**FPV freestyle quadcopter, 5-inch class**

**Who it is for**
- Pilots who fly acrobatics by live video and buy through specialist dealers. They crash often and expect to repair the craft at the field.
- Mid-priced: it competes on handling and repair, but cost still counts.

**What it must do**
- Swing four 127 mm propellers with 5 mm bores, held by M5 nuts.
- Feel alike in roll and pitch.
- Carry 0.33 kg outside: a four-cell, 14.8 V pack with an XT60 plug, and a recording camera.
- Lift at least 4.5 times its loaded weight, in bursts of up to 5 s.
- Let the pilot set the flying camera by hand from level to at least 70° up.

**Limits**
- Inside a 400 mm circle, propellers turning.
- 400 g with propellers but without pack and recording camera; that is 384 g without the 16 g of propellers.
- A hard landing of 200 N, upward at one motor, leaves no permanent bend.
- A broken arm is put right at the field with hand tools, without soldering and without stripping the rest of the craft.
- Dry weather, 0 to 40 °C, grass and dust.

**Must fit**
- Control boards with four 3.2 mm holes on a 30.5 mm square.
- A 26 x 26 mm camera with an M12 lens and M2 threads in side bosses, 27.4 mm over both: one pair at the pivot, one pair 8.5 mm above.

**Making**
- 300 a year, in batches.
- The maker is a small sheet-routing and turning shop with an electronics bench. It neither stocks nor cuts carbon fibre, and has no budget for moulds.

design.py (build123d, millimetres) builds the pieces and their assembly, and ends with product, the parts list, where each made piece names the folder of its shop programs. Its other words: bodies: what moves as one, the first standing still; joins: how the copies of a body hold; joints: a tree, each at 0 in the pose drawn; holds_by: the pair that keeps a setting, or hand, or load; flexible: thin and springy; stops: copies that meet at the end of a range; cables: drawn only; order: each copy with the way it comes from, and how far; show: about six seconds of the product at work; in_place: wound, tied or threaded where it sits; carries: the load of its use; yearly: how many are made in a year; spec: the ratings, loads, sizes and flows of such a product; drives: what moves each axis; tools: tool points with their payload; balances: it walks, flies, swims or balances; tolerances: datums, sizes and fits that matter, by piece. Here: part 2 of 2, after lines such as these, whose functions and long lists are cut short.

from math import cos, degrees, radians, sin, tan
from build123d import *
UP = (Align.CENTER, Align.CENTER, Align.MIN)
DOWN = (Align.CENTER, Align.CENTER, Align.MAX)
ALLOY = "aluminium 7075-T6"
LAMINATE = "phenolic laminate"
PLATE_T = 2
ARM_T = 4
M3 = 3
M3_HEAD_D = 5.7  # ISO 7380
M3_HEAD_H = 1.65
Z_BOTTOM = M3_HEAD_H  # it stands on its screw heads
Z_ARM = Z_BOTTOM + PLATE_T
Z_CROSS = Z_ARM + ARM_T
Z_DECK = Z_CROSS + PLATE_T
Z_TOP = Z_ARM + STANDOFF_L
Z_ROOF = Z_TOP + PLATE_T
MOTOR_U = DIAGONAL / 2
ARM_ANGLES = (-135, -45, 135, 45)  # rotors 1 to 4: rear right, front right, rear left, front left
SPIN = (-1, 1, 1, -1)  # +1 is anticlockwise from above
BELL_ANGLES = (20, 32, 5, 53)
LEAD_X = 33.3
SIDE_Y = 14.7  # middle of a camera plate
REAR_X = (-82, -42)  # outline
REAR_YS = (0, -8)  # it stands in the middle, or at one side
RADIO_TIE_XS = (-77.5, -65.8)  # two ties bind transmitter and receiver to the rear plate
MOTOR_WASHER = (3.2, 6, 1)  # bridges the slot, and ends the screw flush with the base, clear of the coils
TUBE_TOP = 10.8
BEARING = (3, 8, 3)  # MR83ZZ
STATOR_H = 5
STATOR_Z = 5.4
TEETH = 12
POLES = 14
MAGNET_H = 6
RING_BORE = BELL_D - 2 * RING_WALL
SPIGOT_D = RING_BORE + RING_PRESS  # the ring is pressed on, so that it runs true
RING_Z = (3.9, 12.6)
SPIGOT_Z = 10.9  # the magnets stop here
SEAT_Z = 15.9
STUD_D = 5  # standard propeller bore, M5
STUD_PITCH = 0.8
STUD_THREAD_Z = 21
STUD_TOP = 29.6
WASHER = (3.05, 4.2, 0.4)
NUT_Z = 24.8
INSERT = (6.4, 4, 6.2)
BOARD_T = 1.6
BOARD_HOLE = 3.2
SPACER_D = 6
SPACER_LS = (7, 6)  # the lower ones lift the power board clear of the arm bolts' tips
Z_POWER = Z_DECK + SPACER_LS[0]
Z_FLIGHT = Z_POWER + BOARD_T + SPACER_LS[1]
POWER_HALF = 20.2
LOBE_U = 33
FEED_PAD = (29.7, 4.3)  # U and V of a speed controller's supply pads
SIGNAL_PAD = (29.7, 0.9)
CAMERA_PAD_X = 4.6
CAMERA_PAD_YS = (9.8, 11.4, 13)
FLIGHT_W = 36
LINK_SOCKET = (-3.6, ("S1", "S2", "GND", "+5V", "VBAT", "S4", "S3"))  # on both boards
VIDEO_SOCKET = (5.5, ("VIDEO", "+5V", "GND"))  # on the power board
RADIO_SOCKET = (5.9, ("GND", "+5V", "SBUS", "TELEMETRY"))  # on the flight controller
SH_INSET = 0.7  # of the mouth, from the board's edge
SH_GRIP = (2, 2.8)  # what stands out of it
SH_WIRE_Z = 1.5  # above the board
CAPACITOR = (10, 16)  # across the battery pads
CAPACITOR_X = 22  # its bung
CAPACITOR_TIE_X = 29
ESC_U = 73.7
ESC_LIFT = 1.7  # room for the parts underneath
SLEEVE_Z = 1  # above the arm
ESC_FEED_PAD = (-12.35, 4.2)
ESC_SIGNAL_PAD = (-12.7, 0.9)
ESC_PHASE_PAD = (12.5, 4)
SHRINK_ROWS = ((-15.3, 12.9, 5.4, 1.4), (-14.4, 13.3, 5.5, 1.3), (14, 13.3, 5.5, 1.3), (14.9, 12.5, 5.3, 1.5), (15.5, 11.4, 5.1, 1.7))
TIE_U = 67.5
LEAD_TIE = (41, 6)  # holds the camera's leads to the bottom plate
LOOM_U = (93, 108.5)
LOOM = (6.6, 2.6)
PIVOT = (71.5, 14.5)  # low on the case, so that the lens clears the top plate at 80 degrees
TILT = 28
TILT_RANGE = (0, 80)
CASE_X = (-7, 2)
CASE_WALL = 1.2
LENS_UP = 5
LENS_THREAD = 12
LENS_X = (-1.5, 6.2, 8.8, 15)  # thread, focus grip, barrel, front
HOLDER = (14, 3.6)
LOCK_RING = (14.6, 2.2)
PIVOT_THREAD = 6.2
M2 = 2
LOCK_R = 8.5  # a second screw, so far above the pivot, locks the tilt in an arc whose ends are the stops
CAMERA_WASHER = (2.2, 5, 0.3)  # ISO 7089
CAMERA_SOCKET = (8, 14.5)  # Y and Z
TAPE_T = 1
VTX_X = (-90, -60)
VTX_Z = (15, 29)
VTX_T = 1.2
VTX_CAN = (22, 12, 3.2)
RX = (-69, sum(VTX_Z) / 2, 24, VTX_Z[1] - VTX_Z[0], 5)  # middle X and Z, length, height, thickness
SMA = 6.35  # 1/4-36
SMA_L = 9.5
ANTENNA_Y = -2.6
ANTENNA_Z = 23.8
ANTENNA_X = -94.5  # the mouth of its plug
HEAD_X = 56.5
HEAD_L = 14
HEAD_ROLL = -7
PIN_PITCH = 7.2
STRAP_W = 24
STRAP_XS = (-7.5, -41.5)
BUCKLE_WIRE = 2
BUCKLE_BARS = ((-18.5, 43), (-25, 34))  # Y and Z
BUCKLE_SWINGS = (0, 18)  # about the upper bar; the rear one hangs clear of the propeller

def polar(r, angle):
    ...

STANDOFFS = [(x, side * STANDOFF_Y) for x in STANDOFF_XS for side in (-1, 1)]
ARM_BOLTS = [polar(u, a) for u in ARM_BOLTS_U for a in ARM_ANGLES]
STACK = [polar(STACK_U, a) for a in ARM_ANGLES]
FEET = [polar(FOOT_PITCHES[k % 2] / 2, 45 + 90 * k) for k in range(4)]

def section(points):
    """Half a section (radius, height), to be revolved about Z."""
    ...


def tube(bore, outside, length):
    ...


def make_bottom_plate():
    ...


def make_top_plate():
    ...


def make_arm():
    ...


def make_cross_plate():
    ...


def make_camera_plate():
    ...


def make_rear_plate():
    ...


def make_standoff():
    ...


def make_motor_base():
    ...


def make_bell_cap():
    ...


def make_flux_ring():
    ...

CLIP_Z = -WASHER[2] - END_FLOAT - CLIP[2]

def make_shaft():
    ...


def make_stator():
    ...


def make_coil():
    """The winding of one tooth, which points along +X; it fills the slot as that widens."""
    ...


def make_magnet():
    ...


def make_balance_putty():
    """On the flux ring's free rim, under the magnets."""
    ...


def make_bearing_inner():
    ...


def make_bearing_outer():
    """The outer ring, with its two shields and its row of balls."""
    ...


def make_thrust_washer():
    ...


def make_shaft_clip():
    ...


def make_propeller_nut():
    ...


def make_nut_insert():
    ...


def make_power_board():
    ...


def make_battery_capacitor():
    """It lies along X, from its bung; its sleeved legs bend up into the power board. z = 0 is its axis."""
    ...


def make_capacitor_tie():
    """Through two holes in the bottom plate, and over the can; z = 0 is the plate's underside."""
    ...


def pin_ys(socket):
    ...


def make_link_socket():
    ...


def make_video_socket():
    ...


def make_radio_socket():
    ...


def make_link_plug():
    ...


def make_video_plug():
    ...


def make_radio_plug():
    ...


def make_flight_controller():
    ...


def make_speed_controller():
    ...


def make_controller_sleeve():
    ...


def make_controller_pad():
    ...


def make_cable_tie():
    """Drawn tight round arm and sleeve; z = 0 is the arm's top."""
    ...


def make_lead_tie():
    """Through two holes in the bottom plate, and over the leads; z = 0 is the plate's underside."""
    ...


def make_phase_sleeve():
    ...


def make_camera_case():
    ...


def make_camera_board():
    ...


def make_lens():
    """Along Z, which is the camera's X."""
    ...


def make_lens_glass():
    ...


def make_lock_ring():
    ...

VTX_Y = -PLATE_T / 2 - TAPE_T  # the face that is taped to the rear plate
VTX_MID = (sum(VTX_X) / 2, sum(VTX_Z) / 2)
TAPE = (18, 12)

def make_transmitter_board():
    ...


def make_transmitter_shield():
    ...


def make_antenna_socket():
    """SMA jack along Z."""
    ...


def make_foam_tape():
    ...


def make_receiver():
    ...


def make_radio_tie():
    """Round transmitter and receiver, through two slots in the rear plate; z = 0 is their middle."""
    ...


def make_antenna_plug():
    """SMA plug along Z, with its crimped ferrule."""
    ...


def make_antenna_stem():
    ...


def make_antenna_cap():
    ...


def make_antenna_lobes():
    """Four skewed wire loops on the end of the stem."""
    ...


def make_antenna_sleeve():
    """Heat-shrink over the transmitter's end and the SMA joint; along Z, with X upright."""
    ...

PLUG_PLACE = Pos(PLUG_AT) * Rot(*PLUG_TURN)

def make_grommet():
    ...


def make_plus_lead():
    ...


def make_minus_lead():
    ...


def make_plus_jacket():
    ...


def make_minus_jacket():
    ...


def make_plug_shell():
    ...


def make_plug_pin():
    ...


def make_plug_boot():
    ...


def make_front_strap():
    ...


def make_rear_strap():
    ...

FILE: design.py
def make_buckle():
    upper, lower = (Vector(0, y, z) for y, z in BUCKLE_BARS)
    plane = Plane((upper + lower) / 2, x_dir=(1, 0, 0), z_dir=Vector(1, 0, 0).cross(upper - lower))
    with BuildPart() as buckle:
        with BuildSketch(plane, mode=Mode.PRIVATE) as loop:
            RectangleRounded(STRAP_W + 5, (upper - lower).length, 2.4)
        with BuildSketch(Plane(upper, z_dir=(1, 0, 0))):
            Circle(BUCKLE_WIRE / 2)
        sweep(path=loop.sketch.wire())
    return buckle.part


# ================================================================ standard parts
def button_screw(length):
    with BuildPart() as screw:
        with BuildSketch(Plane.XZ):
            with BuildLine():
                Polyline((1.3, M3_HEAD_H), (0, M3_HEAD_H), (0, -length), (M3 / 2 - 0.35, -length), (M3 / 2, 0.35 - length), (M3 / 2, 0), (M3_HEAD_D / 2, 0), (M3_HEAD_D / 2, 0.3))
                RadiusArc((M3_HEAD_D / 2, 0.3), (1.3, M3_HEAD_H), -3)
            make_face()
        revolve(axis=Axis.Z)
        with BuildSketch(Plane.XY.offset(M3_HEAD_H)):
            RegularPolygon(1, 6, major_radius=False)
        extrude(amount=-1.1, mode=Mode.SUBTRACT)
    return screw.part


def make_top_screw():
    return button_screw(8)


def make_bottom_screw():
    return button_screw(8)


def make_motor_screw():
    return button_screw(8)


def make_motor_washer():
    return tube(*MOTOR_WASHER)


def make_arm_bolt():
    return button_screw(14)


def make_stack_screw():
    return button_screw(30)


def make_camera_screw():
    with BuildPart() as screw:
        Cylinder(1.9, 2, align=UP)
        chamfer(screw.edges().sort_by(Axis.Z)[-1], 0.2)
        Cylinder(1, 8, align=DOWN)
        with BuildSketch(Plane.XY.offset(2)):
            RegularPolygon(0.75, 6, major_radius=False)
        extrude(amount=-1.1, mode=Mode.SUBTRACT)
    return screw.part


def make_camera_washer():
    return tube(*CAMERA_WASHER)


def make_lock_nut():
    with BuildPart() as nut:
        with BuildSketch():
            RegularPolygon(2.75, 6, major_radius=False)
        extrude(amount=2.4)
        revolve(section([(0, 0), (2.75, 0), (3.3, 0.34), (3.3, 2.06), (2.75, 2.4), (0, 2.4)]), Axis.Z, mode=Mode.INTERSECT)
        revolve(section([(0, 2.4), (2.6, 2.4), (2.6, 3.5), (2.2, 4), (0, 4)]), Axis.Z)
        Hole(M3 / 2)
    return nut.part


def make_lower_spacer():
    return tube(BOARD_HOLE, SPACER_D, SPACER_LS[0])


def make_upper_spacer():
    return tube(BOARD_HOLE, SPACER_D, SPACER_LS[1])


# ================================================================ places
ARMS = [Rot(0, 0, a) * Pos(0, 0, Z_CROSS) for a in ARM_ANGLES]  # z = 0 on the arm's top
MOTORS = [arm * Pos(MOTOR_U, 0, 0) for arm in ARMS]
ROTORS = [motor * Rot(0, 0, bell - a) for motor, bell, a in zip(MOTORS, BELL_ANGLES, ARM_ANGLES)]
CONTROLLERS = [arm * Pos(ESC_U, 0, SLEEVE_Z) for arm in ARMS]
LOOM_PLACE = Pos(LOOM_U[0], 0, LOOM[1] / 2 + SLEEVE_Z) * Rot(0, degrees(SLEEVE_Z / (LOOM_U[1] - LOOM_U[0])), 0)  # it slopes down to the motor
POWER_TOP, FLIGHT_TOP = Z_POWER + BOARD_T, Z_FLIGHT + BOARD_T
POWER_MOUTH, FLIGHT_MOUTH = Pos(SH_INSET - POWER_HALF, 0, POWER_TOP + SH_WIRE_Z), Pos(SH_INSET - FLIGHT_W / 2, 0, FLIGHT_TOP + SH_WIRE_Z)
LINKS = [mouth * Pos(0, LINK_SOCKET[0], 0) for mouth in (POWER_MOUTH, FLIGHT_MOUTH)]
VIDEO, RADIO = POWER_MOUTH * Pos(0, VIDEO_SOCKET[0], 0), FLIGHT_MOUTH * Pos(0, RADIO_SOCKET[0], 0)
BEARING_ZS = (0, TUBE_TOP - BEARING[2])
TIE_TURNS = (180, 0, 180, 180)
OVER = Rot(180, 0, 0)
UPRIGHT = Rot(90, 0, 0) * Pos(0, 0, -PLATE_T / 2)
CAMERA = Pos(PIVOT[0], 0, PIVOT[1]) * Rot(0, -TILT, 0)
LENS = CAMERA * Pos(0, 0, LENS_UP) * Rot(0, 90, 0)
CAMERA_SCREWS = [CAMERA * Pos(0, side * (SIDE_Y + PLATE_T / 2), z) * Rot(-side * 90, 0, 0) for z in (0, LOCK_R) for side in (-1, 1)]
AFT = Rot(0, -90, 0)
ANTENNA = Pos(ANTENNA_X, ANTENNA_Y, ANTENNA_Z) * AFT
PINS = [PLUG_PLACE * Pos(side * PIN_PITCH / 2, 0, 0) for side in (-1, 1)]
TAPE_X = REAR_X[0] + TAPE[0] / 2 + 3

if __name__ == "__main__":
    arm, camera_plate, standoff = make_arm(), make_camera_plate(), make_standoff()
    base, cap, ring, shaft, stator, coil, magnet = make_motor_base(), make_bell_cap(), make_flux_ring(), make_shaft(), make_stator(), make_coil(), make_magnet()
    inner, outer, washer, clip = make_bearing_inner(), make_bearing_outer(), make_thrust_washer(), make_shaft_clip()
    nut, insert = make_propeller_nut(), make_nut_insert()
    esc, sleeve, tie, loom = make_speed_controller(), make_controller_sleeve(), make_cable_tie(), make_phase_sleeve()
    top_screw, bottom_screw, motor_screw, arm_bolt, stack_screw = make_top_screw(), make_bottom_screw(), make_motor_screw(), make_arm_bolt(), make_stack_screw()
    motor_washer, lock_nut, lower_spacer, upper_spacer, camera_screw = make_motor_washer(), make_lock_nut(), make_lower_spacer(), make_upper_spacer(), make_camera_screw()
    camera_washer, tape, pin, boot, buckle = make_camera_washer(), make_foam_tape(), make_plug_pin(), make_plug_boot(), make_buckle()
    putty, esc_pad, radio_tie, link_socket, link_plug = make_balance_putty(), make_controller_pad(), make_radio_tie(), make_link_socket(), make_link_plug()
    assembly = Compound(children=[
        Pos(0, 0, Z_BOTTOM) * make_bottom_plate(),  # Bottom plate-1
        *[place * Pos(0, 0, -ARM_T) * arm for place in ARMS],  # Arm
        Pos(0, 0, Z_CROSS) * make_cross_plate(),  # Cross plate-1
        *[Pos(x, y, Z_BOTTOM) * OVER * arm_bolt for x, y in ARM_BOLTS],  # Arm bolt
        *[Pos(x, y, z) * lock_nut for places, z in ((ARM_BOLTS, Z_DECK), (STACK, Z_FLIGHT + BOARD_T)) for x, y in places],  # Lock nut
        *[Pos(x, y, Z_ARM) * standoff for x, y in STANDOFFS],  # Standoff
        *[Pos(x, y, Z_BOTTOM) * OVER * bottom_screw for x, y in STANDOFFS],  # Bottom screw
        *[Pos(0, side * SIDE_Y, Z_ARM) * UPRIGHT * camera_plate for side in (-1, 1)],  # Camera plate
        Pos(0, REAR_YS[0], Z_ARM) * UPRIGHT * make_rear_plate(),  # Rear plate-1
        Pos(0, 0, Z_TOP) * make_top_plate(),  # Top plate-1
        *[Pos(x, y, Z_ROOF) * top_screw for x, y in STANDOFFS],  # Top screw
        *[place * base for place in MOTORS],  # Motor base
        *[place * Pos(x, y, -ARM_T) * OVER * motor_washer for place in MOTORS for x, y in FEET],  # Motor washer
        *[place * Pos(x, y, -ARM_T - MOTOR_WASHER[2]) * OVER * motor_screw for place in MOTORS for x, y in FEET],  # Motor screw
        *[place * Pos(0, 0, STATOR_Z) * stator for place in MOTORS],  # Stator
        *[place * Rot(0, 0, k * 360 / TEETH) * Pos(0, 0, STATOR_Z + STATOR_H / 2) * coil for place in MOTORS for k in range(TEETH)],  # Coil
        *[place * Pos(0, 0, z) * outer for place in MOTORS for z in BEARING_ZS],  # Bearing outer ring
        *[place * Pos(0, 0, z) * inner for place in MOTORS for z in BEARING_ZS],  # Bearing inner ring
        *[place * shaft for place in ROTORS],  # Shaft
        *[place * cap for place in ROTORS],  # Bell cap
        *[place * ring for place in ROTORS],  # Flux ring
        *[place * Rot(0, 0, k * 360 / POLES) * Pos(0, 0, SPIGOT_Z - MAGNET_H) * magnet for place in ROTORS for k in range(POLES)],  # Magnet
        *[place * putty for place in ROTORS],  # Balance putty
        *[place * Pos(0, 0, -WASHER[2]) * washer for place in ROTORS],  # Thrust washer
        *[place * Pos(0, 0, CLIP_Z) * clip for place in MOTORS],  # Shaft clip
        *[place * Pos(0, 0, NUT_Z) * nut for place in ROTORS],  # Propeller nut
        *[place * Pos(0, 0, NUT_Z) * insert for place in ROTORS],  # Nut insert
        *[place * Pos(ESC_U, 0, 0) * esc_pad for place in ARMS],  # Controller pad
        *[place * Pos(0, 0, ESC_LIFT) * esc for place in CONTROLLERS],  # Speed controller
        *[place * sleeve for place in CONTROLLERS],  # Controller sleeve
        *[place * Pos(TIE_U, 0, 0) * Rot(0, 0, turn) * tie for place, turn in zip(ARMS, TIE_TURNS)],  # Cable tie
        *[place * LOOM_PLACE * loom for place in ARMS],  # Phase sleeve
        *[Pos(x, y, Z_BOTTOM) * OVER * stack_screw for x, y in STACK],  # Stack screw
        *[Pos(x, y, Z_DECK) * lower_spacer for x, y in STACK],  # Lower spacer
        *[Pos(x, y, Z_POWER + BOARD_T) * upper_spacer for x, y in STACK],  # Upper spacer
        Pos(0, 0, Z_POWER) * make_power_board(),  # Power board-1
        Pos(0, 0, Z_FLIGHT) * make_flight_controller(),  # Flight controller-1
        Pos(CAPACITOR_X, 0, Z_ARM + CAPACITOR[0] / 2) * make_battery_capacitor(),  # Battery capacitor-1
        Pos(CAPACITOR_TIE_X, 0, Z_BOTTOM) * make_capacitor_tie(),  # Capacitor tie-1
        *[place * link_socket for place in LINKS],  # Link socket
        *[place * link_plug for place in LINKS],  # Link plug
        VIDEO * make_video_socket(),  # Video socket-1
        VIDEO * make_video_plug(),  # Video plug-1
        RADIO * make_radio_socket(),  # Radio socket-1
        RADIO * make_radio_plug(),  # Radio plug-1
        Pos(*LEAD_TIE, Z_BOTTOM) * make_lead_tie(),  # Lead tie-1
        CAMERA * make_camera_case(),  # Camera case-1
        CAMERA * make_camera_board(),  # Camera board-1
        LENS * make_lens(),  # Lens-1
        LENS * make_lens_glass(),  # Lens glass-1
        LENS * Pos(0, 0, HOLDER[1]) * make_lock_ring(),  # Lock ring-1
        *[place * camera_washer for place in CAMERA_SCREWS],  # Camera washer
        *[place * Pos(0, 0, CAMERA_WASHER[2]) * camera_screw for place in CAMERA_SCREWS],  # Camera screw
        *[Pos(TAPE_X, side * (PLATE_T + TAPE_T) / 2, VTX_MID[1]) * tape for side in (-1, 1)],  # Foam tape
        Pos(VTX_MID[0], VTX_Y - VTX_T / 2, VTX_MID[1]) * make_transmitter_board(),  # Transmitter board-1
        Pos(VTX_MID[0], VTX_Y - VTX_T - VTX_CAN[2] / 2, VTX_MID[1]) * make_transmitter_shield(),  # Transmitter shield-1
        Pos(VTX_X[0], ANTENNA_Y, ANTENNA_Z) * AFT * make_antenna_socket(),  # Antenna socket-1
        Pos(RX[0], -VTX_Y + RX[4] / 2, RX[1]) * make_receiver(),  # Receiver-1
        *[Pos(x, 0, VTX_MID[1]) * radio_tie for x in RADIO_TIE_XS],  # Radio tie
        ANTENNA * make_antenna_plug(),  # Antenna plug-1
        ANTENNA * make_antenna_stem(),  # Antenna stem-1
        ANTENNA * Rot(0, 0, -HEAD_ROLL) * make_antenna_cap(),  # Antenna cap-1
        ANTENNA * Rot(0, 0, -HEAD_ROLL) * Pos(0, 0, HEAD_X + HEAD_L / 2) * make_antenna_lobes(),  # Antenna lobes-1
        ANTENNA * make_antenna_sleeve(),  # Antenna sleeve-1
        Pos(LEAD_X, 0, Z_TOP) * make_grommet(),  # Grommet-1
        Pos() * make_plus_lead(),  # Plus lead-1
        Pos() * make_minus_lead(),  # Minus lead-1
        Pos() * make_plus_jacket(),  # Plus jacket-1
        Pos() * make_minus_jacket(),  # Minus jacket-1
        PLUG_PLACE * make_plug_shell(),  # Plug shell-1
        *[place * pin for place in PINS],  # Plug pin
        *[place * boot for place in PINS],  # Plug boot
        Pos(STRAP_XS[0], 0, 0) * make_front_strap(),  # Front strap-1
        Pos(STRAP_XS[1], 0, 0) * make_rear_strap(),  # Rear strap-1
        *[Pos(x, *BUCKLE_BARS[0]) * Rot(swing, 0, 0) * Pos(0, *BUCKLE_BARS[0]).inverse() * buckle for x, swing in zip(STRAP_XS, BUCKLE_SWINGS)],  # Buckle
    ])


# ================================================================ wiring
def on(place, point, way, body="frame"):
    """A point of a cable and its direction there, both given in a place's own coordinates."""
    at = (place * Pos(*point)).position
    ahead = (place * Pos(Vector(point) + Vector(way).normalized())).position
    return [body, [round(v, 2) for v in at], [round(v, 3) for v in ahead - at]]


def wire(d, finish, place, *points):
    return {"d": d, "finish": finish + " rubber", "through": [on(place, *p) for p in points]}


PHASE_D, FEED_D, SIGNAL_D, LINK_D = 1.7, 2.2, 1.2, 0.8  # 20, 18, 26 and 28 AWG silicone
AHEAD, BACK, FRAME = (1, 0, 0), (-1, 0, 0), Pos()
ESC_TOP = SLEEVE_Z + ESC_LIFT + BOARD_T
LOBE_TOP = POWER_TOP - Z_CROSS


def phase_leads(arm):
    """Speed controller to motor: through the flat sleeve and the gap in the base, to the coils."""
    z, low = ESC_TOP + PHASE_D / 2, LOOM[1] / 2
    return [wire(PHASE_D, "black", arm, ((ESC_U + ESC_PHASE_PAD[0], k * ESC_PHASE_PAD[1], z), AHEAD), ((ESC_U + SHRINK_ROWS[-1][0], k * 3.6, z - 0.5), (1, -0.2 * k, -0.4)),
                 ((LOOM_U[0] + 0.5, k * 1.8, low + SLEEVE_Z), (1, 0, -0.06)), ((LOOM_U[1] + 1, k * 1.8, low), AHEAD), ((MOTOR_U - 8.4, k * 1.8, 3.4), (1, 0, 1))) for k in (-1, 0, 1)]


def feed_leads(arm):
    """Power board to speed controller: one runs straight, the other bows out with its slack."""
    u, v = FEED_PAD
    high, low, mouth = LOBE_TOP + FEED_D / 2, ESC_TOP + FEED_D / 2, ESC_U + SHRINK_ROWS[0][0]
    end = lambda side: [((mouth, side * ESC_FEED_PAD[1], low), AHEAD), ((ESC_U + ESC_FEED_PAD[0], side * ESC_FEED_PAD[1], low), AHEAD)]
    return [wire(FEED_D, "black", arm, ((u, -v, high), AHEAD), ((LOBE_U + 1, -v, high), AHEAD), ((46, -5.6, 8.6), (1, 0, -0.5)), *end(-1)),
            wire(FEED_D, "black", arm, ((u, v, high), AHEAD), ((LOBE_U + 1, v + 0.4, high), (1, 0.25, 0)), ((45, 7, 9.2), (1, 0, -0.5)), *end(1))]


def signal_pair(arm):
    """White signal and black return, twisted."""
    u, v = SIGNAL_PAD
    high, low = LOBE_TOP + SIGNAL_D / 2, ESC_TOP + SIGNAL_D / 2
    first, last, quarters = LOBE_U + 1.5, ESC_U + SHRINK_ROWS[0][0], 4
    step = (last - first) / quarters
    pair = []
    for finish, side in (("white", 1), ("black", -1)):
        points = [((u, side * v, high), AHEAD)]
        for k in range(quarters + 1):
            across, up = polar(side * 0.7, 360 * k / quarters)
            height, slope = (high + low) / 2 + (high - low) / 2 * cos(radians(180 * k / quarters)), -(high - low) / quarters * 1.57 * sin(radians(180 * k / quarters))
            turning = 1.57 * (0 < k < quarters)
            points.append(((first + k * step, across, height + up), (step, -up * turning, across * turning + slope)))
        pair.append(wire(SIGNAL_D, finish, arm, *points, ((ESC_U + ESC_SIGNAL_PAD[0], side * ESC_SIGNAL_PAD[1], low), AHEAD)))
    return pair


def board_links():
    """Power board to flight controller, plugged at both ends: signals 1 to 4, ground, 5 V, battery sense."""
    low, high = POWER_MOUTH.position, FLIGHT_MOUTH.position
    x, r = low.X - SH_GRIP[0] - 0.5, (high.Z - low.Z) / 2
    return [wire(LINK_D, finish, FRAME, ((low.X, y, low.Z), BACK), ((x, y, low.Z), BACK), ((x - r, y, low.Z + r), (0, 0, 1)), ((x, y, high.Z), AHEAD), ((high.X, y, high.Z), AHEAD))
            for y, finish in zip(pin_ys(LINK_SOCKET), ("white", "white", "black", "red", "orange", "white", "white"))]


def transmitter_leads():
    """From their plug on the power board, across behind the link wires, to the transmitter."""
    mouth, y = POWER_MOUTH.position, VTX_Y - VTX_T - LINK_D / 2
    leads = []
    for k, (pin, finish) in enumerate(zip(pin_ys(VIDEO_SOCKET), ("yellow", "red", "black"))):
        z = VTX_Z[0] + 2 + 1.6 * k
        leads.append(wire(LINK_D, finish, FRAME, ((mouth.X, pin, mouth.Z), BACK), ((-26, pin, mouth.Z), BACK), ((REAR_X[1], y, z), BACK), ((VTX_X[1] - 1.5, y, z), BACK)))
    return leads


def receiver_leads():
    """From their plug on the flight controller to the receiver, and its two aerials."""
    mouth, y, end = FLIGHT_MOUTH.position, -VTX_Y + RX[4] / 2, RX[0] + RX[2] / 2
    leads = [wire(LINK_D, finish, FRAME, ((mouth.X, pin, mouth.Z), BACK), ((-26, pin, mouth.Z), BACK), ((end + 3, y + pin - RADIO_SOCKET[0], RX[1]), BACK), ((end, y + pin - RADIO_SOCKET[0], RX[1]), BACK))
             for pin, finish in zip(pin_ys(RADIO_SOCKET), ("black", "red", "white", "yellow"))]
    aerials = [wire(0.9, "grey", FRAME, ((end, y, RX[1] + up), AHEAD), ((end + 25, y + 7.5, RX[1] + 1.7 * up), (1, 0.3, 0.05 * up))) for up in (-4.5, 4.5)]
    return leads + aerials


def camera_leads():
    """From holes in the power board, under a tie, to the camera's plug, with a loop that pays out when the camera is set level."""
    z, floor = POWER_TOP + LINK_D / 2, Z_ARM + LINK_D / 2
    leads = []
    for k, (pad, finish) in enumerate(zip(CAMERA_PAD_YS, ("black", "red", "yellow"))):
        y = 1.25 * (k - 1)
        tied, beside = LEAD_TIE[1] + y, CAMERA_PAD_YS[0] + 0.9 * k
        lead = wire(LINK_D, finish, FRAME, ((CAMERA_PAD_X, pad, z), AHEAD), ((12, beside, z), AHEAD), ((POWER_HALF + 2, beside, z), AHEAD), ((31, beside - 1, 10), (1, -0.1, -1.6)),
                    ((LEAD_TIE[0] - 2, tied, floor), (1, -0.2, 0)), ((LEAD_TIE[0] + 3, tied, floor), AHEAD),
                    ((48, tied, floor + 4), (0, 0, 1)), ((44, tied, floor + 8), BACK), ((40, tied, floor + 12), (0, 0, 1)), ((44, tied, floor + 16), AHEAD))
        lead["through"].append(on(CAMERA, (CASE_X[0] - 2.1, CAMERA_SOCKET[0] + y, CAMERA_SOCKET[1]), AHEAD, "camera"))
        leads.append(lead)
    return leads


# ================================================================ product
def copies(name, first, last=None):
    """Name-1 to Name-first, or Name-first to Name-last."""
    return [f"{name}-{k}" for k in (range(first, last + 1) if last else range(1, first + 1))]


def of_motor(name, each, n):
    return copies(name, each * (n - 1) + 1, each * n)


def thread(male, d, pitch, start, end):
    return {"male": male, "d": d, "pitch": pitch, "from": list(start), "to": list(end)}


def made(folder, material, finish, **more):
    return {"folder": folder, "material": material, "finish": finish, **more}


def bought(name, material, finish, grams, **more):
    return {"bought": name, "material": material, "finish": finish, "grams": grams, **more}


ABOVE, BELOW = [0, 0, 1], [0, 0, -1]
FOUR = (1, 2, 3, 4)
WEAVE = "#35322f plastic"
SLATE = "#35322f anodised"
ANODISED = "#1b1b1d anodised"
WOUND_STATOR = "wound stator for a brushless motor 2205, 12 slots, insulated 0.2 mm laminations, 2500 KV, 16.8 V 30 A"
BALL_BEARING = "ball bearing MR83ZZ, 3 x 8 x 3"
LOCKNUT = "low flanged nylon-insert lock nut M5 (nyloc), 8 across flats x 6.4, aluminium"
FPV_CAMERA = "FPV camera 26 x 26 with M12 lens, 5 to 17 V, 90 mA at 9 V"
TRANSMITTER = "video transmitter module 5.8 GHz 200 mW, 5 V 350 mA"
AERIAL = "four-lobe antenna 5.8 GHz with SMA plug"
XT60 = "XT60 battery plug, male, 60 A"
STRAP = "hook-and-loop battery strap 24 x 190 with buckle"
CHEEK = SIDE_Y - PLATE_T / 2


def put(names, way, travel):
    return {"put": names if isinstance(names, list) else [names], "from": list(way), "travel": travel}


def motor_steps(n):
    outward = (*polar(1, ARM_ANGLES[n - 1]), 0)
    lower, upper = ([f"Bearing outer ring-{k}", f"Bearing inner ring-{k}"] for k in (2 * n - 1, 2 * n))
    return [{"group": f"bell {n}", "steps": [{"put": [f"Bell cap-{n}"]}, put(f"Shaft-{n}", BELOW, 25), put(f"Flux ring-{n}", BELOW, 20), put(of_motor("Magnet", POLES, n), BELOW, 20),
                                             {"put": [f"Balance putty-{n}"], "in_place": "poured"}]},  # the cured bell is balanced on its journal to G6.3, 0.025 g mm
            {"group": f"motor {n}", "steps": [{"put": [f"Motor base-{n}"]}, put(lower, BELOW, 10), put(upper, ABOVE, 10), put([f"Stator-{n}", *of_motor("Coil", TEETH, n)], ABOVE, 15),
                                              put(f"@bell {n}", ABOVE, 25), put(f"Thrust washer-{n}", BELOW, 5), put(f"Shaft clip-{n}", [-v for v in outward], 8)]},
            put(f"@motor {n}", ABOVE, 10), put(of_motor("Motor washer", 4, n), BELOW, 5), put(of_motor("Motor screw", 4, n), BELOW, 10),
            {"put": [f"Phase sleeve-{n}"], "in_place": "threaded"},
            {"group": f"controller {n}", "steps": [{"put": [f"Speed controller-{n}"]}, {"put": [f"Controller sleeve-{n}"], "in_place": "threaded"}]},
            put(f"Controller pad-{n}", ABOVE, 10), put(f"@controller {n}", ABOVE, 10), {"put": [f"Cable tie-{n}"], "in_place": "tied"}]


PLUG_WAY = list(Plane(PLUG_PLACE).z_dir)
ALONG_LEADS = [[0, 0, 7], [-2.5, 1.5, 15], [-3, 2.3, 12], [-3, 3.5, 12], [-4.4, 6.1, 17]]

product = {
    "name": "5-inch FPV quadcopter",
    "yearly": 300,
    "pieces": {
        "Bottom plate": made("bottom_plate", LAMINATE, WEAVE),
        "Arm": made("arm", ALLOY, SLATE),
        "Cross plate": made("cross_plate", ALLOY, SLATE),
        "Camera plate": made("camera_plate", LAMINATE, WEAVE),
        "Rear plate": made("rear_plate", LAMINATE, WEAVE),
        "Top plate": made("top_plate", LAMINATE, WEAVE),
        "Standoff": made("standoff", "aluminium 6061-T6", "#d9731a anodised"),
        "Motor base": made("motor_base", "aluminium 6061-T6", ANODISED),
        "Bell cap": made("bell_cap", "aluminium 6061-T6", ANODISED),
        "Flux ring": made("flux_ring", "mild steel S235", "blackened steel"),
        "Shaft": made("shaft", "stainless steel 420", "stainless steel", threads=[thread(True, STUD_D, STUD_PITCH, (0, 0, STUD_THREAD_Z), (0, 0, STUD_TOP))]),
        "Power board": made("power_board", "FR4", "black plastic"),
        "Flight controller": made("flight_controller", "FR4", "black plastic"),
        "Speed controller": made("speed_controller", "FR4", "black plastic"),
        "Stator": bought(WOUND_STATOR, "electrical steel", "dark grey steel", 7),
        "Coil": bought(WOUND_STATOR, "enamelled copper", "copper", 0.38),
        "Magnet": bought("neodymium arc magnet N52SH, 4.3 x 6 x 1.3", "neodymium", "nickel", 0.25),
        "Balance putty": bought("two-part epoxy balancing putty", "epoxy resin", "blue plastic", 0.01),
        "Bearing outer ring": bought(BALL_BEARING, "bearing steel", "steel", 0.5),
        "Bearing inner ring": bought(BALL_BEARING, "bearing steel", "steel", 0.15),
        "Thrust washer": bought("shim washer 3 x 4.2 x 0.4, brass", "brass", "brass", 0.02),
        "Shaft clip": {"bought": "DIN6799 2.3", "finish": "blackened steel", "flexible": True},
        "Propeller nut": bought(LOCKNUT, "aluminium", "gold", 0.7, threads=[thread(False, STUD_D, STUD_PITCH, (0, 0, 0), (0, 0, INSERT[1]))]),
        "Nut insert": bought(LOCKNUT, "nylon", "white plastic", 0.03),
        "Top screw": {"bought": "ISO7380 M3x8", "finish": "gold"},
        "Bottom screw": {"bought": "ISO7380 M3x8", "finish": "blackened steel"},
        "Motor screw": {"bought": "ISO7380 M3x8", "finish": "blackened steel"},
        "Motor washer": bought("flat washer M3, 3.2 x 6 x 1, aluminium", "aluminium", ANODISED, 0.05),
        "Arm bolt": {"bought": "ISO7380 M3x14", "finish": "blackened steel"},  # four pitches past the nut's nylon
        "Lock nut": {"bought": "ISO10511 M3", "finish": "blackened steel"},
        "Stack screw": {"bought": "ISO7380 M3x30", "finish": "blackened steel"},
        "Lower spacer": bought("round spacer M3 x 7, bore 3.2, outside 6, nylon", "nylon", "black plastic", 0.16),
        "Upper spacer": bought("round spacer M3 x 6, bore 3.2, outside 6, nylon", "nylon", "black plastic", 0.14),
        "Camera screw": {"bought": "ISO4762 M2x8", "finish": "blackened steel"},
        "Camera washer": {"bought": "ISO7089 M2", "finish": "blackened steel"},
        "Controller sleeve": bought("heat-shrink sleeve 18 x 32", "polyolefin", "#38383b rubber", 0.4, flexible=True),
        "Phase sleeve": bought("heat-shrink sleeve 6 x 16", "polyolefin", "#38383b rubber", 0.1, flexible=True),
        "Antenna sleeve": bought("heat-shrink sleeve 18 x 35, 4:1", "polyolefin", "#38383b rubber", 0.5, flexible=True),
        "Plug boot": bought("heat-shrink sleeve 6 x 12", "polyolefin", "#2c2c2e rubber", 0.12, flexible=True),
        "Cable tie": bought("cable tie 2.5 x 100, nylon, 80 N", "pa66", "black plastic", 0.25, flexible=True),

        "Lead tie": bought("cable tie 2.5 x 60, nylon, 80 N", "pa66", "black plastic", 0.1, flexible=True),
        "Capacitor tie": bought("cable tie 2.5 x 100, nylon, 80 N", "pa66", "black plastic", 0.15, flexible=True),
        "Radio tie": bought("cable tie 3.6 x 140, nylon, 180 N", "pa66", "black plastic", 0.35, flexible=True),
        "Controller pad": bought("self-adhesive thermal pad 22 x 10 x 3, soft silicone, 3 W/m K, insulating", "silicone", "dark grey rubber", 1.9),
        "Battery capacitor": bought("electrolytic capacitor 470 uF 35 V, 30 milliohm, 10 x 16", "aluminium", "black plastic", 1.9),
        "Link socket": bought("JST SH board socket, 7 ways, side entry, 1 A", "nylon", "white plastic", 0.15),
        "Video socket": bought("JST SH board socket, 3 ways, side entry, 1 A", "nylon", "white plastic", 0.08),
        "Radio socket": bought("JST SH board socket, 4 ways, side entry, 1 A", "nylon", "white plastic", 0.1),
        "Link plug": bought("JST SH plug housing, 7 ways", "nylon", "white plastic", 0.08),
        "Video plug": bought("JST SH plug housing, 3 ways", "nylon", "white plastic", 0.04),
        "Radio plug": bought("JST SH plug housing, 4 ways", "nylon", "white plastic", 0.05),
        "Camera case": bought(FPV_CAMERA, "ABS", "black plastic", 4, threads=[thread(False, M2, 0.4, (0, side * CHEEK, z), (0, side * (CHEEK - PIVOT_THREAD), z)) for side in (-1, 1) for z in (0, LOCK_R)]
                              + [thread(False, LENS_THREAD, 0.5, (CASE_X[1] - CASE_WALL, 0, LENS_UP), (HOLDER[1], 0, LENS_UP))]),
        "Camera board": bought(FPV_CAMERA, "FR4", "green plastic", 3),
        "Lens": bought(FPV_CAMERA, "aluminium", ANODISED, 4.5, threads=[thread(True, LENS_THREAD, 0.5, (0, 0, LENS_X[0]), (0, 0, LENS_X[1]))]),
        "Lens glass": bought(FPV_CAMERA, "glass", "#39435a plastic", 1.2),
        "Lock ring": bought(FPV_CAMERA, "aluminium", "blackened steel", 0.3, threads=[thread(False, LENS_THREAD, 0.5, (0, 0, 0), (0, 0, LOCK_RING[1]))]),
        "Transmitter board": bought(TRANSMITTER, "FR4", "black plastic", 4),
        "Transmitter shield": bought(TRANSMITTER, "tinplate", "nickel", 1),
        "Antenna socket": bought(TRANSMITTER, "brass", "gold", 2.3, threads=[thread(True, SMA, 0.706, (0, 0, 2), (0, 0, SMA_L))]),
        "Receiver": bought("radio receiver module 2.4 GHz, serial output and telemetry, 5 V 100 mA, sleeved", "FR4", "#38383b plastic", 4),
        "Foam tape": bought("double-sided foam tape 18 x 12 x 1", "foam", "dark grey foam", 0.1),
        "Antenna plug": bought(AERIAL, "brass", "gold", 3.2, threads=[thread(False, SMA, 0.706, (0, 0, 0), (0, 0, SMA_L + ANTENNA_X - VTX_X[0]))]),
        "Antenna stem": bought(AERIAL, "coaxial cable", "black rubber", 3),
        "Antenna cap": bought(AERIAL, "ABS", "#232529 plastic", 2.8),
        "Antenna lobes": bought(AERIAL, "copper", "copper", 0.6),
        "Grommet": bought("rubber grommet for an 11 mm hole, 11 x 8.8, 2 mm panel", "rubber", "black rubber", 0.4),
        "Plus lead": bought("silicone wire 12 AWG, plus", "stranded copper cord", "tin", 3),
        "Plus jacket": bought("silicone wire 12 AWG, plus", "silicone", "#232325 rubber", 1.1),
        "Minus lead": bought("silicone wire 12 AWG, minus", "stranded copper cord", "tin", 3),
        "Minus jacket": bought("silicone wire 12 AWG, minus", "silicone", "#232325 rubber", 1.1),
        "Plug shell": bought(XT60, "nylon", "#34363b plastic", 1.2),
        "Plug pin": bought(XT60, "brass", "gold", 1.3),
        "Front strap": bought(STRAP, "fabric", "#2f2e33 fabric", 4, flexible=True),
        "Rear strap": bought(STRAP, "fabric", "#2f2e33 fabric", 4, flexible=True),
        "Buckle": bought(STRAP, "steel", "blackened steel", 1.9),
    },
    "tolerances": {
        "Bell cap": {"features": [{"at": [SPIGOT_D / 2, 0, (SPIGOT_Z + RING_Z[1]) / 2], "size": "h7", "ra": 0.8}]},
        "Flux ring": {"features": [{"at": [RING_BORE / 2, 0, SPIGOT_Z], "size": "H7", "ra": 0.8}]},
    },
    "bodies": {
        "frame": ["Bottom plate-1"],
        **{f"rotor {n}": [f"{name}-{n}" for name in ("Shaft", "Bell cap", "Flux ring", "Balance putty", "Thrust washer", "Shaft clip", "Propeller nut", "Nut insert")]
           + of_motor("Magnet", POLES, n) + of_motor("Bearing inner ring", 2, n) for n in FOUR},
        "camera": ["Camera case-1", "Camera board-1", "Lens-1", "Lens glass-1", "Lock ring-1", *copies("Camera screw", 4), *copies("Camera washer", 4)],
    },
    "joins": [
        *[join for n in FOUR for join in (
            [f"Stator-{n}", f"Motor base-{n}", "glue"], [f"Shaft-{n}", f"Bell cap-{n}", "press"], [f"Balance putty-{n}", f"Flux ring-{n}", "glue"],
            [f"Flux ring-{n}", f"Bell cap-{n}", "press"],  # with heat-resistant retaining compound
            [f"Nut insert-{n}", f"Shaft-{n}", "press"],  # the thread forms itself in the nylon, and the nut comes off with a spanner
            *[[magnet, f"Flux ring-{n}", "glue"] for magnet in of_motor("Magnet", POLES, n)],
            *[[screw, f"Motor base-{n}", "glue"] for screw in of_motor("Motor screw", 4, n)],  # threadlocker
            *[[ring, f"Motor base-{n}", "press"] for ring in of_motor("Bearing outer ring", 2, n)],
            [f"Controller sleeve-{n}", f"Speed controller-{n}", "press"],  # shrunk on with hot air
            [f"Controller pad-{n}", f"Arm-{n}", "glue"], [f"Controller pad-{n}", f"Speed controller-{n}", "glue"],
            [f"Cable tie-{n}", f"Controller sleeve-{n}", "tie"], [f"Cable tie-{n}", f"Arm-{n}", "tie"])],
        ["Lead tie-1", "Bottom plate-1", "tie"],
        ["Capacitor tie-1", "Bottom plate-1", "tie"], ["Capacitor tie-1", "Battery capacitor-1", "tie"], ["Battery capacitor-1", "Power board-1", "solder"],
        *[join for name, n, board in (("Link", 1, "Power board-1"), ("Video", 1, "Power board-1"), ("Link", 2, "Flight controller-1"), ("Radio", 1, "Flight controller-1")) for join in (
            [f"{name} socket-{n}", board, "solder"], [f"{name} plug-{n}", f"{name} socket-{n}", "press"])],  # a friction lock, worked by hand
        *[[tie, held, "tie"] for tie in copies("Radio tie", 2) for held in ("Rear plate-1", "Transmitter board-1", "Receiver-1")],
        ["Foam tape-1", "Rear plate-1", "glue"], ["Foam tape-1", "Transmitter board-1", "glue"], ["Foam tape-2", "Rear plate-1", "glue"], ["Foam tape-2", "Receiver-1", "glue"],
        ["Antenna sleeve-1", "Antenna stem-1", "press"],  # shrunk on with hot air
        *[join for n, lead in ((1, "Plus"), (2, "Minus")) for join in (
            [f"{lead} lead-1", "Power board-1", "solder"], [f"{lead} lead-1", f"Plug pin-{n}", "solder"],
            [f"Plug boot-{n}", f"{lead} jacket-1", "press"])],  # shrunk on with hot air
        ["Front strap-1", "Top plate-1", "tie"], ["Rear strap-1", "Top plate-1", "tie"],  # looped round the plate and closed by hook and loop
    ],
    "joints": [
        *[{"name": f"rotor {n}", "type": "hinge", "on": "frame", "moves": f"rotor {n}", "at": list(MOTORS[n - 1].position), "axis": [0, 0, SPIN[n - 1]]} for n in FOUR],
        {"name": "camera tilt", "type": "hinge", "on": "frame", "moves": "camera", "at": [PIVOT[0], 0, PIVOT[1]], "axis": [0, -1, 0],
         "range": [angle - TILT for angle in TILT_RANGE], "holds_by": ["Camera screw-3", "Camera plate-1"]},
    ],
    "stops": [{"joint": "camera tilt", "at": angle - TILT, "between": ["Camera screw-3", "Camera plate-1"]} for angle in TILT_RANGE],
    # Direct drive at 2500 rpm/V: 0.07 N m at 18 A, 0.11 N m at 30 A, 37,000 rpm at 14.8 V.
    "drives": [{"joint": f"rotor {n}", "by": [f"Stator-{n}", f"Flux ring-{n}"], "rated": 0.07, "peak": 0.11, "speed": 37000 * 6, "brake": False} for n in FOUR],
    "tools": [{"on": "Top plate-1", "at": [0, 0, Z_ROOF], "payload_kg": 0.33}],  # battery and recording camera
    "carries": [{"on": ["Top plate-1"], "newtons": 16}],  # that payload at full throttle, 5 g
    "balances": True,  # it flies
    # Battery rail: 4 lithium cells, 14.8 V (16.8 V full), 120 A at full throttle, 20 to 30 A in cruise; XT60 plug, 12 AWG leads, power board.
    #   The board bears 120 A for good. Plug (60 A for good) and leads bear it in bursts of seconds, as on all craft of this class; it would empty the pack in 40 s.
    #   A 470 uF capacitor across the battery pads damps the leads: cutting 120 A adds 3.6 V at most. A surge diode backs it up.
    #   Each motor: 18 A rated, 30 A at its full 10 N of thrust; 18 AWG pair to its speed controller, three 20 AWG phases on to the coils.
    #   Each speed controller: twisted signal pair to its lobe of the power board, plugged link wires on to the flight controller.
    # Gate rails: on each speed controller a resistor and a 15 V Zener diode, 6 mA; the transistors' gates bear 20 V.
    # 5 V rail: step-down converter on the power board, 1.5 A; flight controller with its buzzer, receiver, video transmitter.
    # 9 V rail: filter and linear regulator on the power board, 0.1 A, held down to 11.1 V of battery; camera, whose video crosses that board to the transmitter.
    # 3.3 V rails: a regulator on the flight controller (processor, gyroscope) and one on each speed controller.
    # USB: a TVS array on the flight controller guards both data lines and the socket's 5 V.
    # Battery sense: a 0.5 A fuse on the power board, one link wire, a divider on the flight controller, which warns by its buzzer and by telemetry through the receiver.
    # There are no brakes, encoders, main fuse or stop button: the radio disarms the drives, and pulling the plug cuts all.
    # Two phases are crossed on rotors 1 and 4 to reverse them; all are drawn side by side
    "cables": [*[cable for arm in ARMS for cable in phase_leads(arm) + feed_leads(arm) + signal_pair(arm)], *board_links(), *transmitter_leads(), *receiver_leads(), *camera_leads()],
    "order": [
        {"put": ["Bottom plate-1"]},
        *[put(arm, ABOVE, 10) for arm in copies("Arm", 4)],
        put("Cross plate-1", ABOVE, 10), put(copies("Arm bolt", 8), BELOW, 15), put(copies("Lock nut", 8), ABOVE, 8),
        *[step for n in FOUR for step in motor_steps(n)],
        put("Battery capacitor-1", ABOVE, 15), {"put": ["Capacitor tie-1"], "in_place": "tied"},
        put(copies("Stack screw", 4), BELOW, 35), put(copies("Lower spacer", 4), ABOVE, 25),
        {"group": "power", "steps": [{"put": ["Power board-1"]}, put(["Link socket-1", "Video socket-1"], ABOVE, 5)]}, put("@power", ABOVE, 20),
        # All that is soldered to the power board goes on now, while it lies open; the battery leads have no plug yet
        *[put([f"{lead} lead-1", f"{lead} jacket-1"], ABOVE, 20) for lead in ("Plus", "Minus")],
        {"group": "flight", "steps": [{"put": ["Flight controller-1"]}, put(["Link socket-2", "Radio socket-1"], ABOVE, 5)]},
        put(copies("Upper spacer", 4), ABOVE, 15), put("@flight", ABOVE, 10), put(copies("Lock nut", 9, 12), ABOVE, 8), put(copies("Link plug", 2), BACK, 5),
        put(copies("Bottom screw", 6), BELOW, 10), put(copies("Standoff", 6), ABOVE, 10),
        {"group": "camera bay", "steps": [{"put": ["Camera case-1", "Camera board-1", "Lens-1", "Lens glass-1", "Lock ring-1"]},
                                          put("Camera plate-1", (0, -1, 0), 10), put("Camera plate-2", (0, 1, 0), 10),
                                          *[put([f"{name}-{k}", f"{name}-{k + 2}"], (0, side, 0), 8) for name in ("Camera washer", "Camera screw") for k, side in ((1, -1), (2, 1))]]},
        put("@camera bay", ABOVE, 40), {"put": ["Lead tie-1"], "in_place": "tied"},
        {"group": "radio", "steps": [{"put": ["Rear plate-1"]}, put("Foam tape-1", (0, -1, 0), 5), put("Foam tape-2", (0, 1, 0), 5),
                                     put(["Transmitter board-1", "Transmitter shield-1", "Antenna socket-1"], (0, -1, 0), 10), put("Receiver-1", (0, 1, 0), 10),
                                     {"put": copies("Radio tie", 2), "in_place": "tied"},
                                     put(["Antenna plug-1", "Antenna stem-1", "Antenna cap-1", "Antenna lobes-1"], BACK, 10), {"put": ["Antenna sleeve-1"], "in_place": "threaded"}]},
        put("@radio", ABOVE, 40), put(["Video plug-1", "Radio plug-1"], BACK, 5),
        {"group": "roof", "steps": [{"put": ["Top plate-1"]}, put("Grommet-1", ABOVE, 8)]},
        # The battery leads' free ends are drawn through the grommet as the top plate comes down; then they take their plug
        {"put": ["@roof"], "path": ALONG_LEADS}, put(copies("Top screw", 6), ABOVE, 10),
        put(copies("Plug boot", 2), PLUG_WAY, 15), put(["Plug shell-1", *copies("Plug pin", 2)], PLUG_WAY, 10),
        put(copies("Buckle", 2), (0, -1, 0), 15), {"put": ["Front strap-1"], "in_place": "threaded"}, {"put": ["Rear strap-1"], "in_place": "threaded"},
        *[put([f"Propeller nut-{n}", f"Nut insert-{n}"], ABOVE, 10) for n in FOUR],
    ],
    "show": [
        {"move": {"camera tilt": TILT_RANGE[0] - TILT}, "seconds": 0.6},
        {"move": {"camera tilt": TILT_RANGE[1] - TILT}, "seconds": 1},
        {"move": {"camera tilt": 0}, "seconds": 0.6},
        *[{"move": {f"rotor {n}": 360}, "seconds": 0.5} for n in FOUR],
        {"move": {f"rotor {n}": 1800 for n in FOUR}, "seconds": 2, "steady": True},
    ],
    "spec": {
        "grams": 384,
        "volts": 14.8,
        "loads": [{"on": "Shaft-1", "newtons": 10, "way": ABOVE, "at": list((MOTORS[0] * Pos(0, 0, SEAT_Z)).position)}],  # a propeller's full thrust, at 30 A; the four arms are alike
        "mates": [["Power board-1", "holes 30.5"], ["Flight controller-1", "holes 30.5"], ["Shaft-1", "M5"]],
    },
}
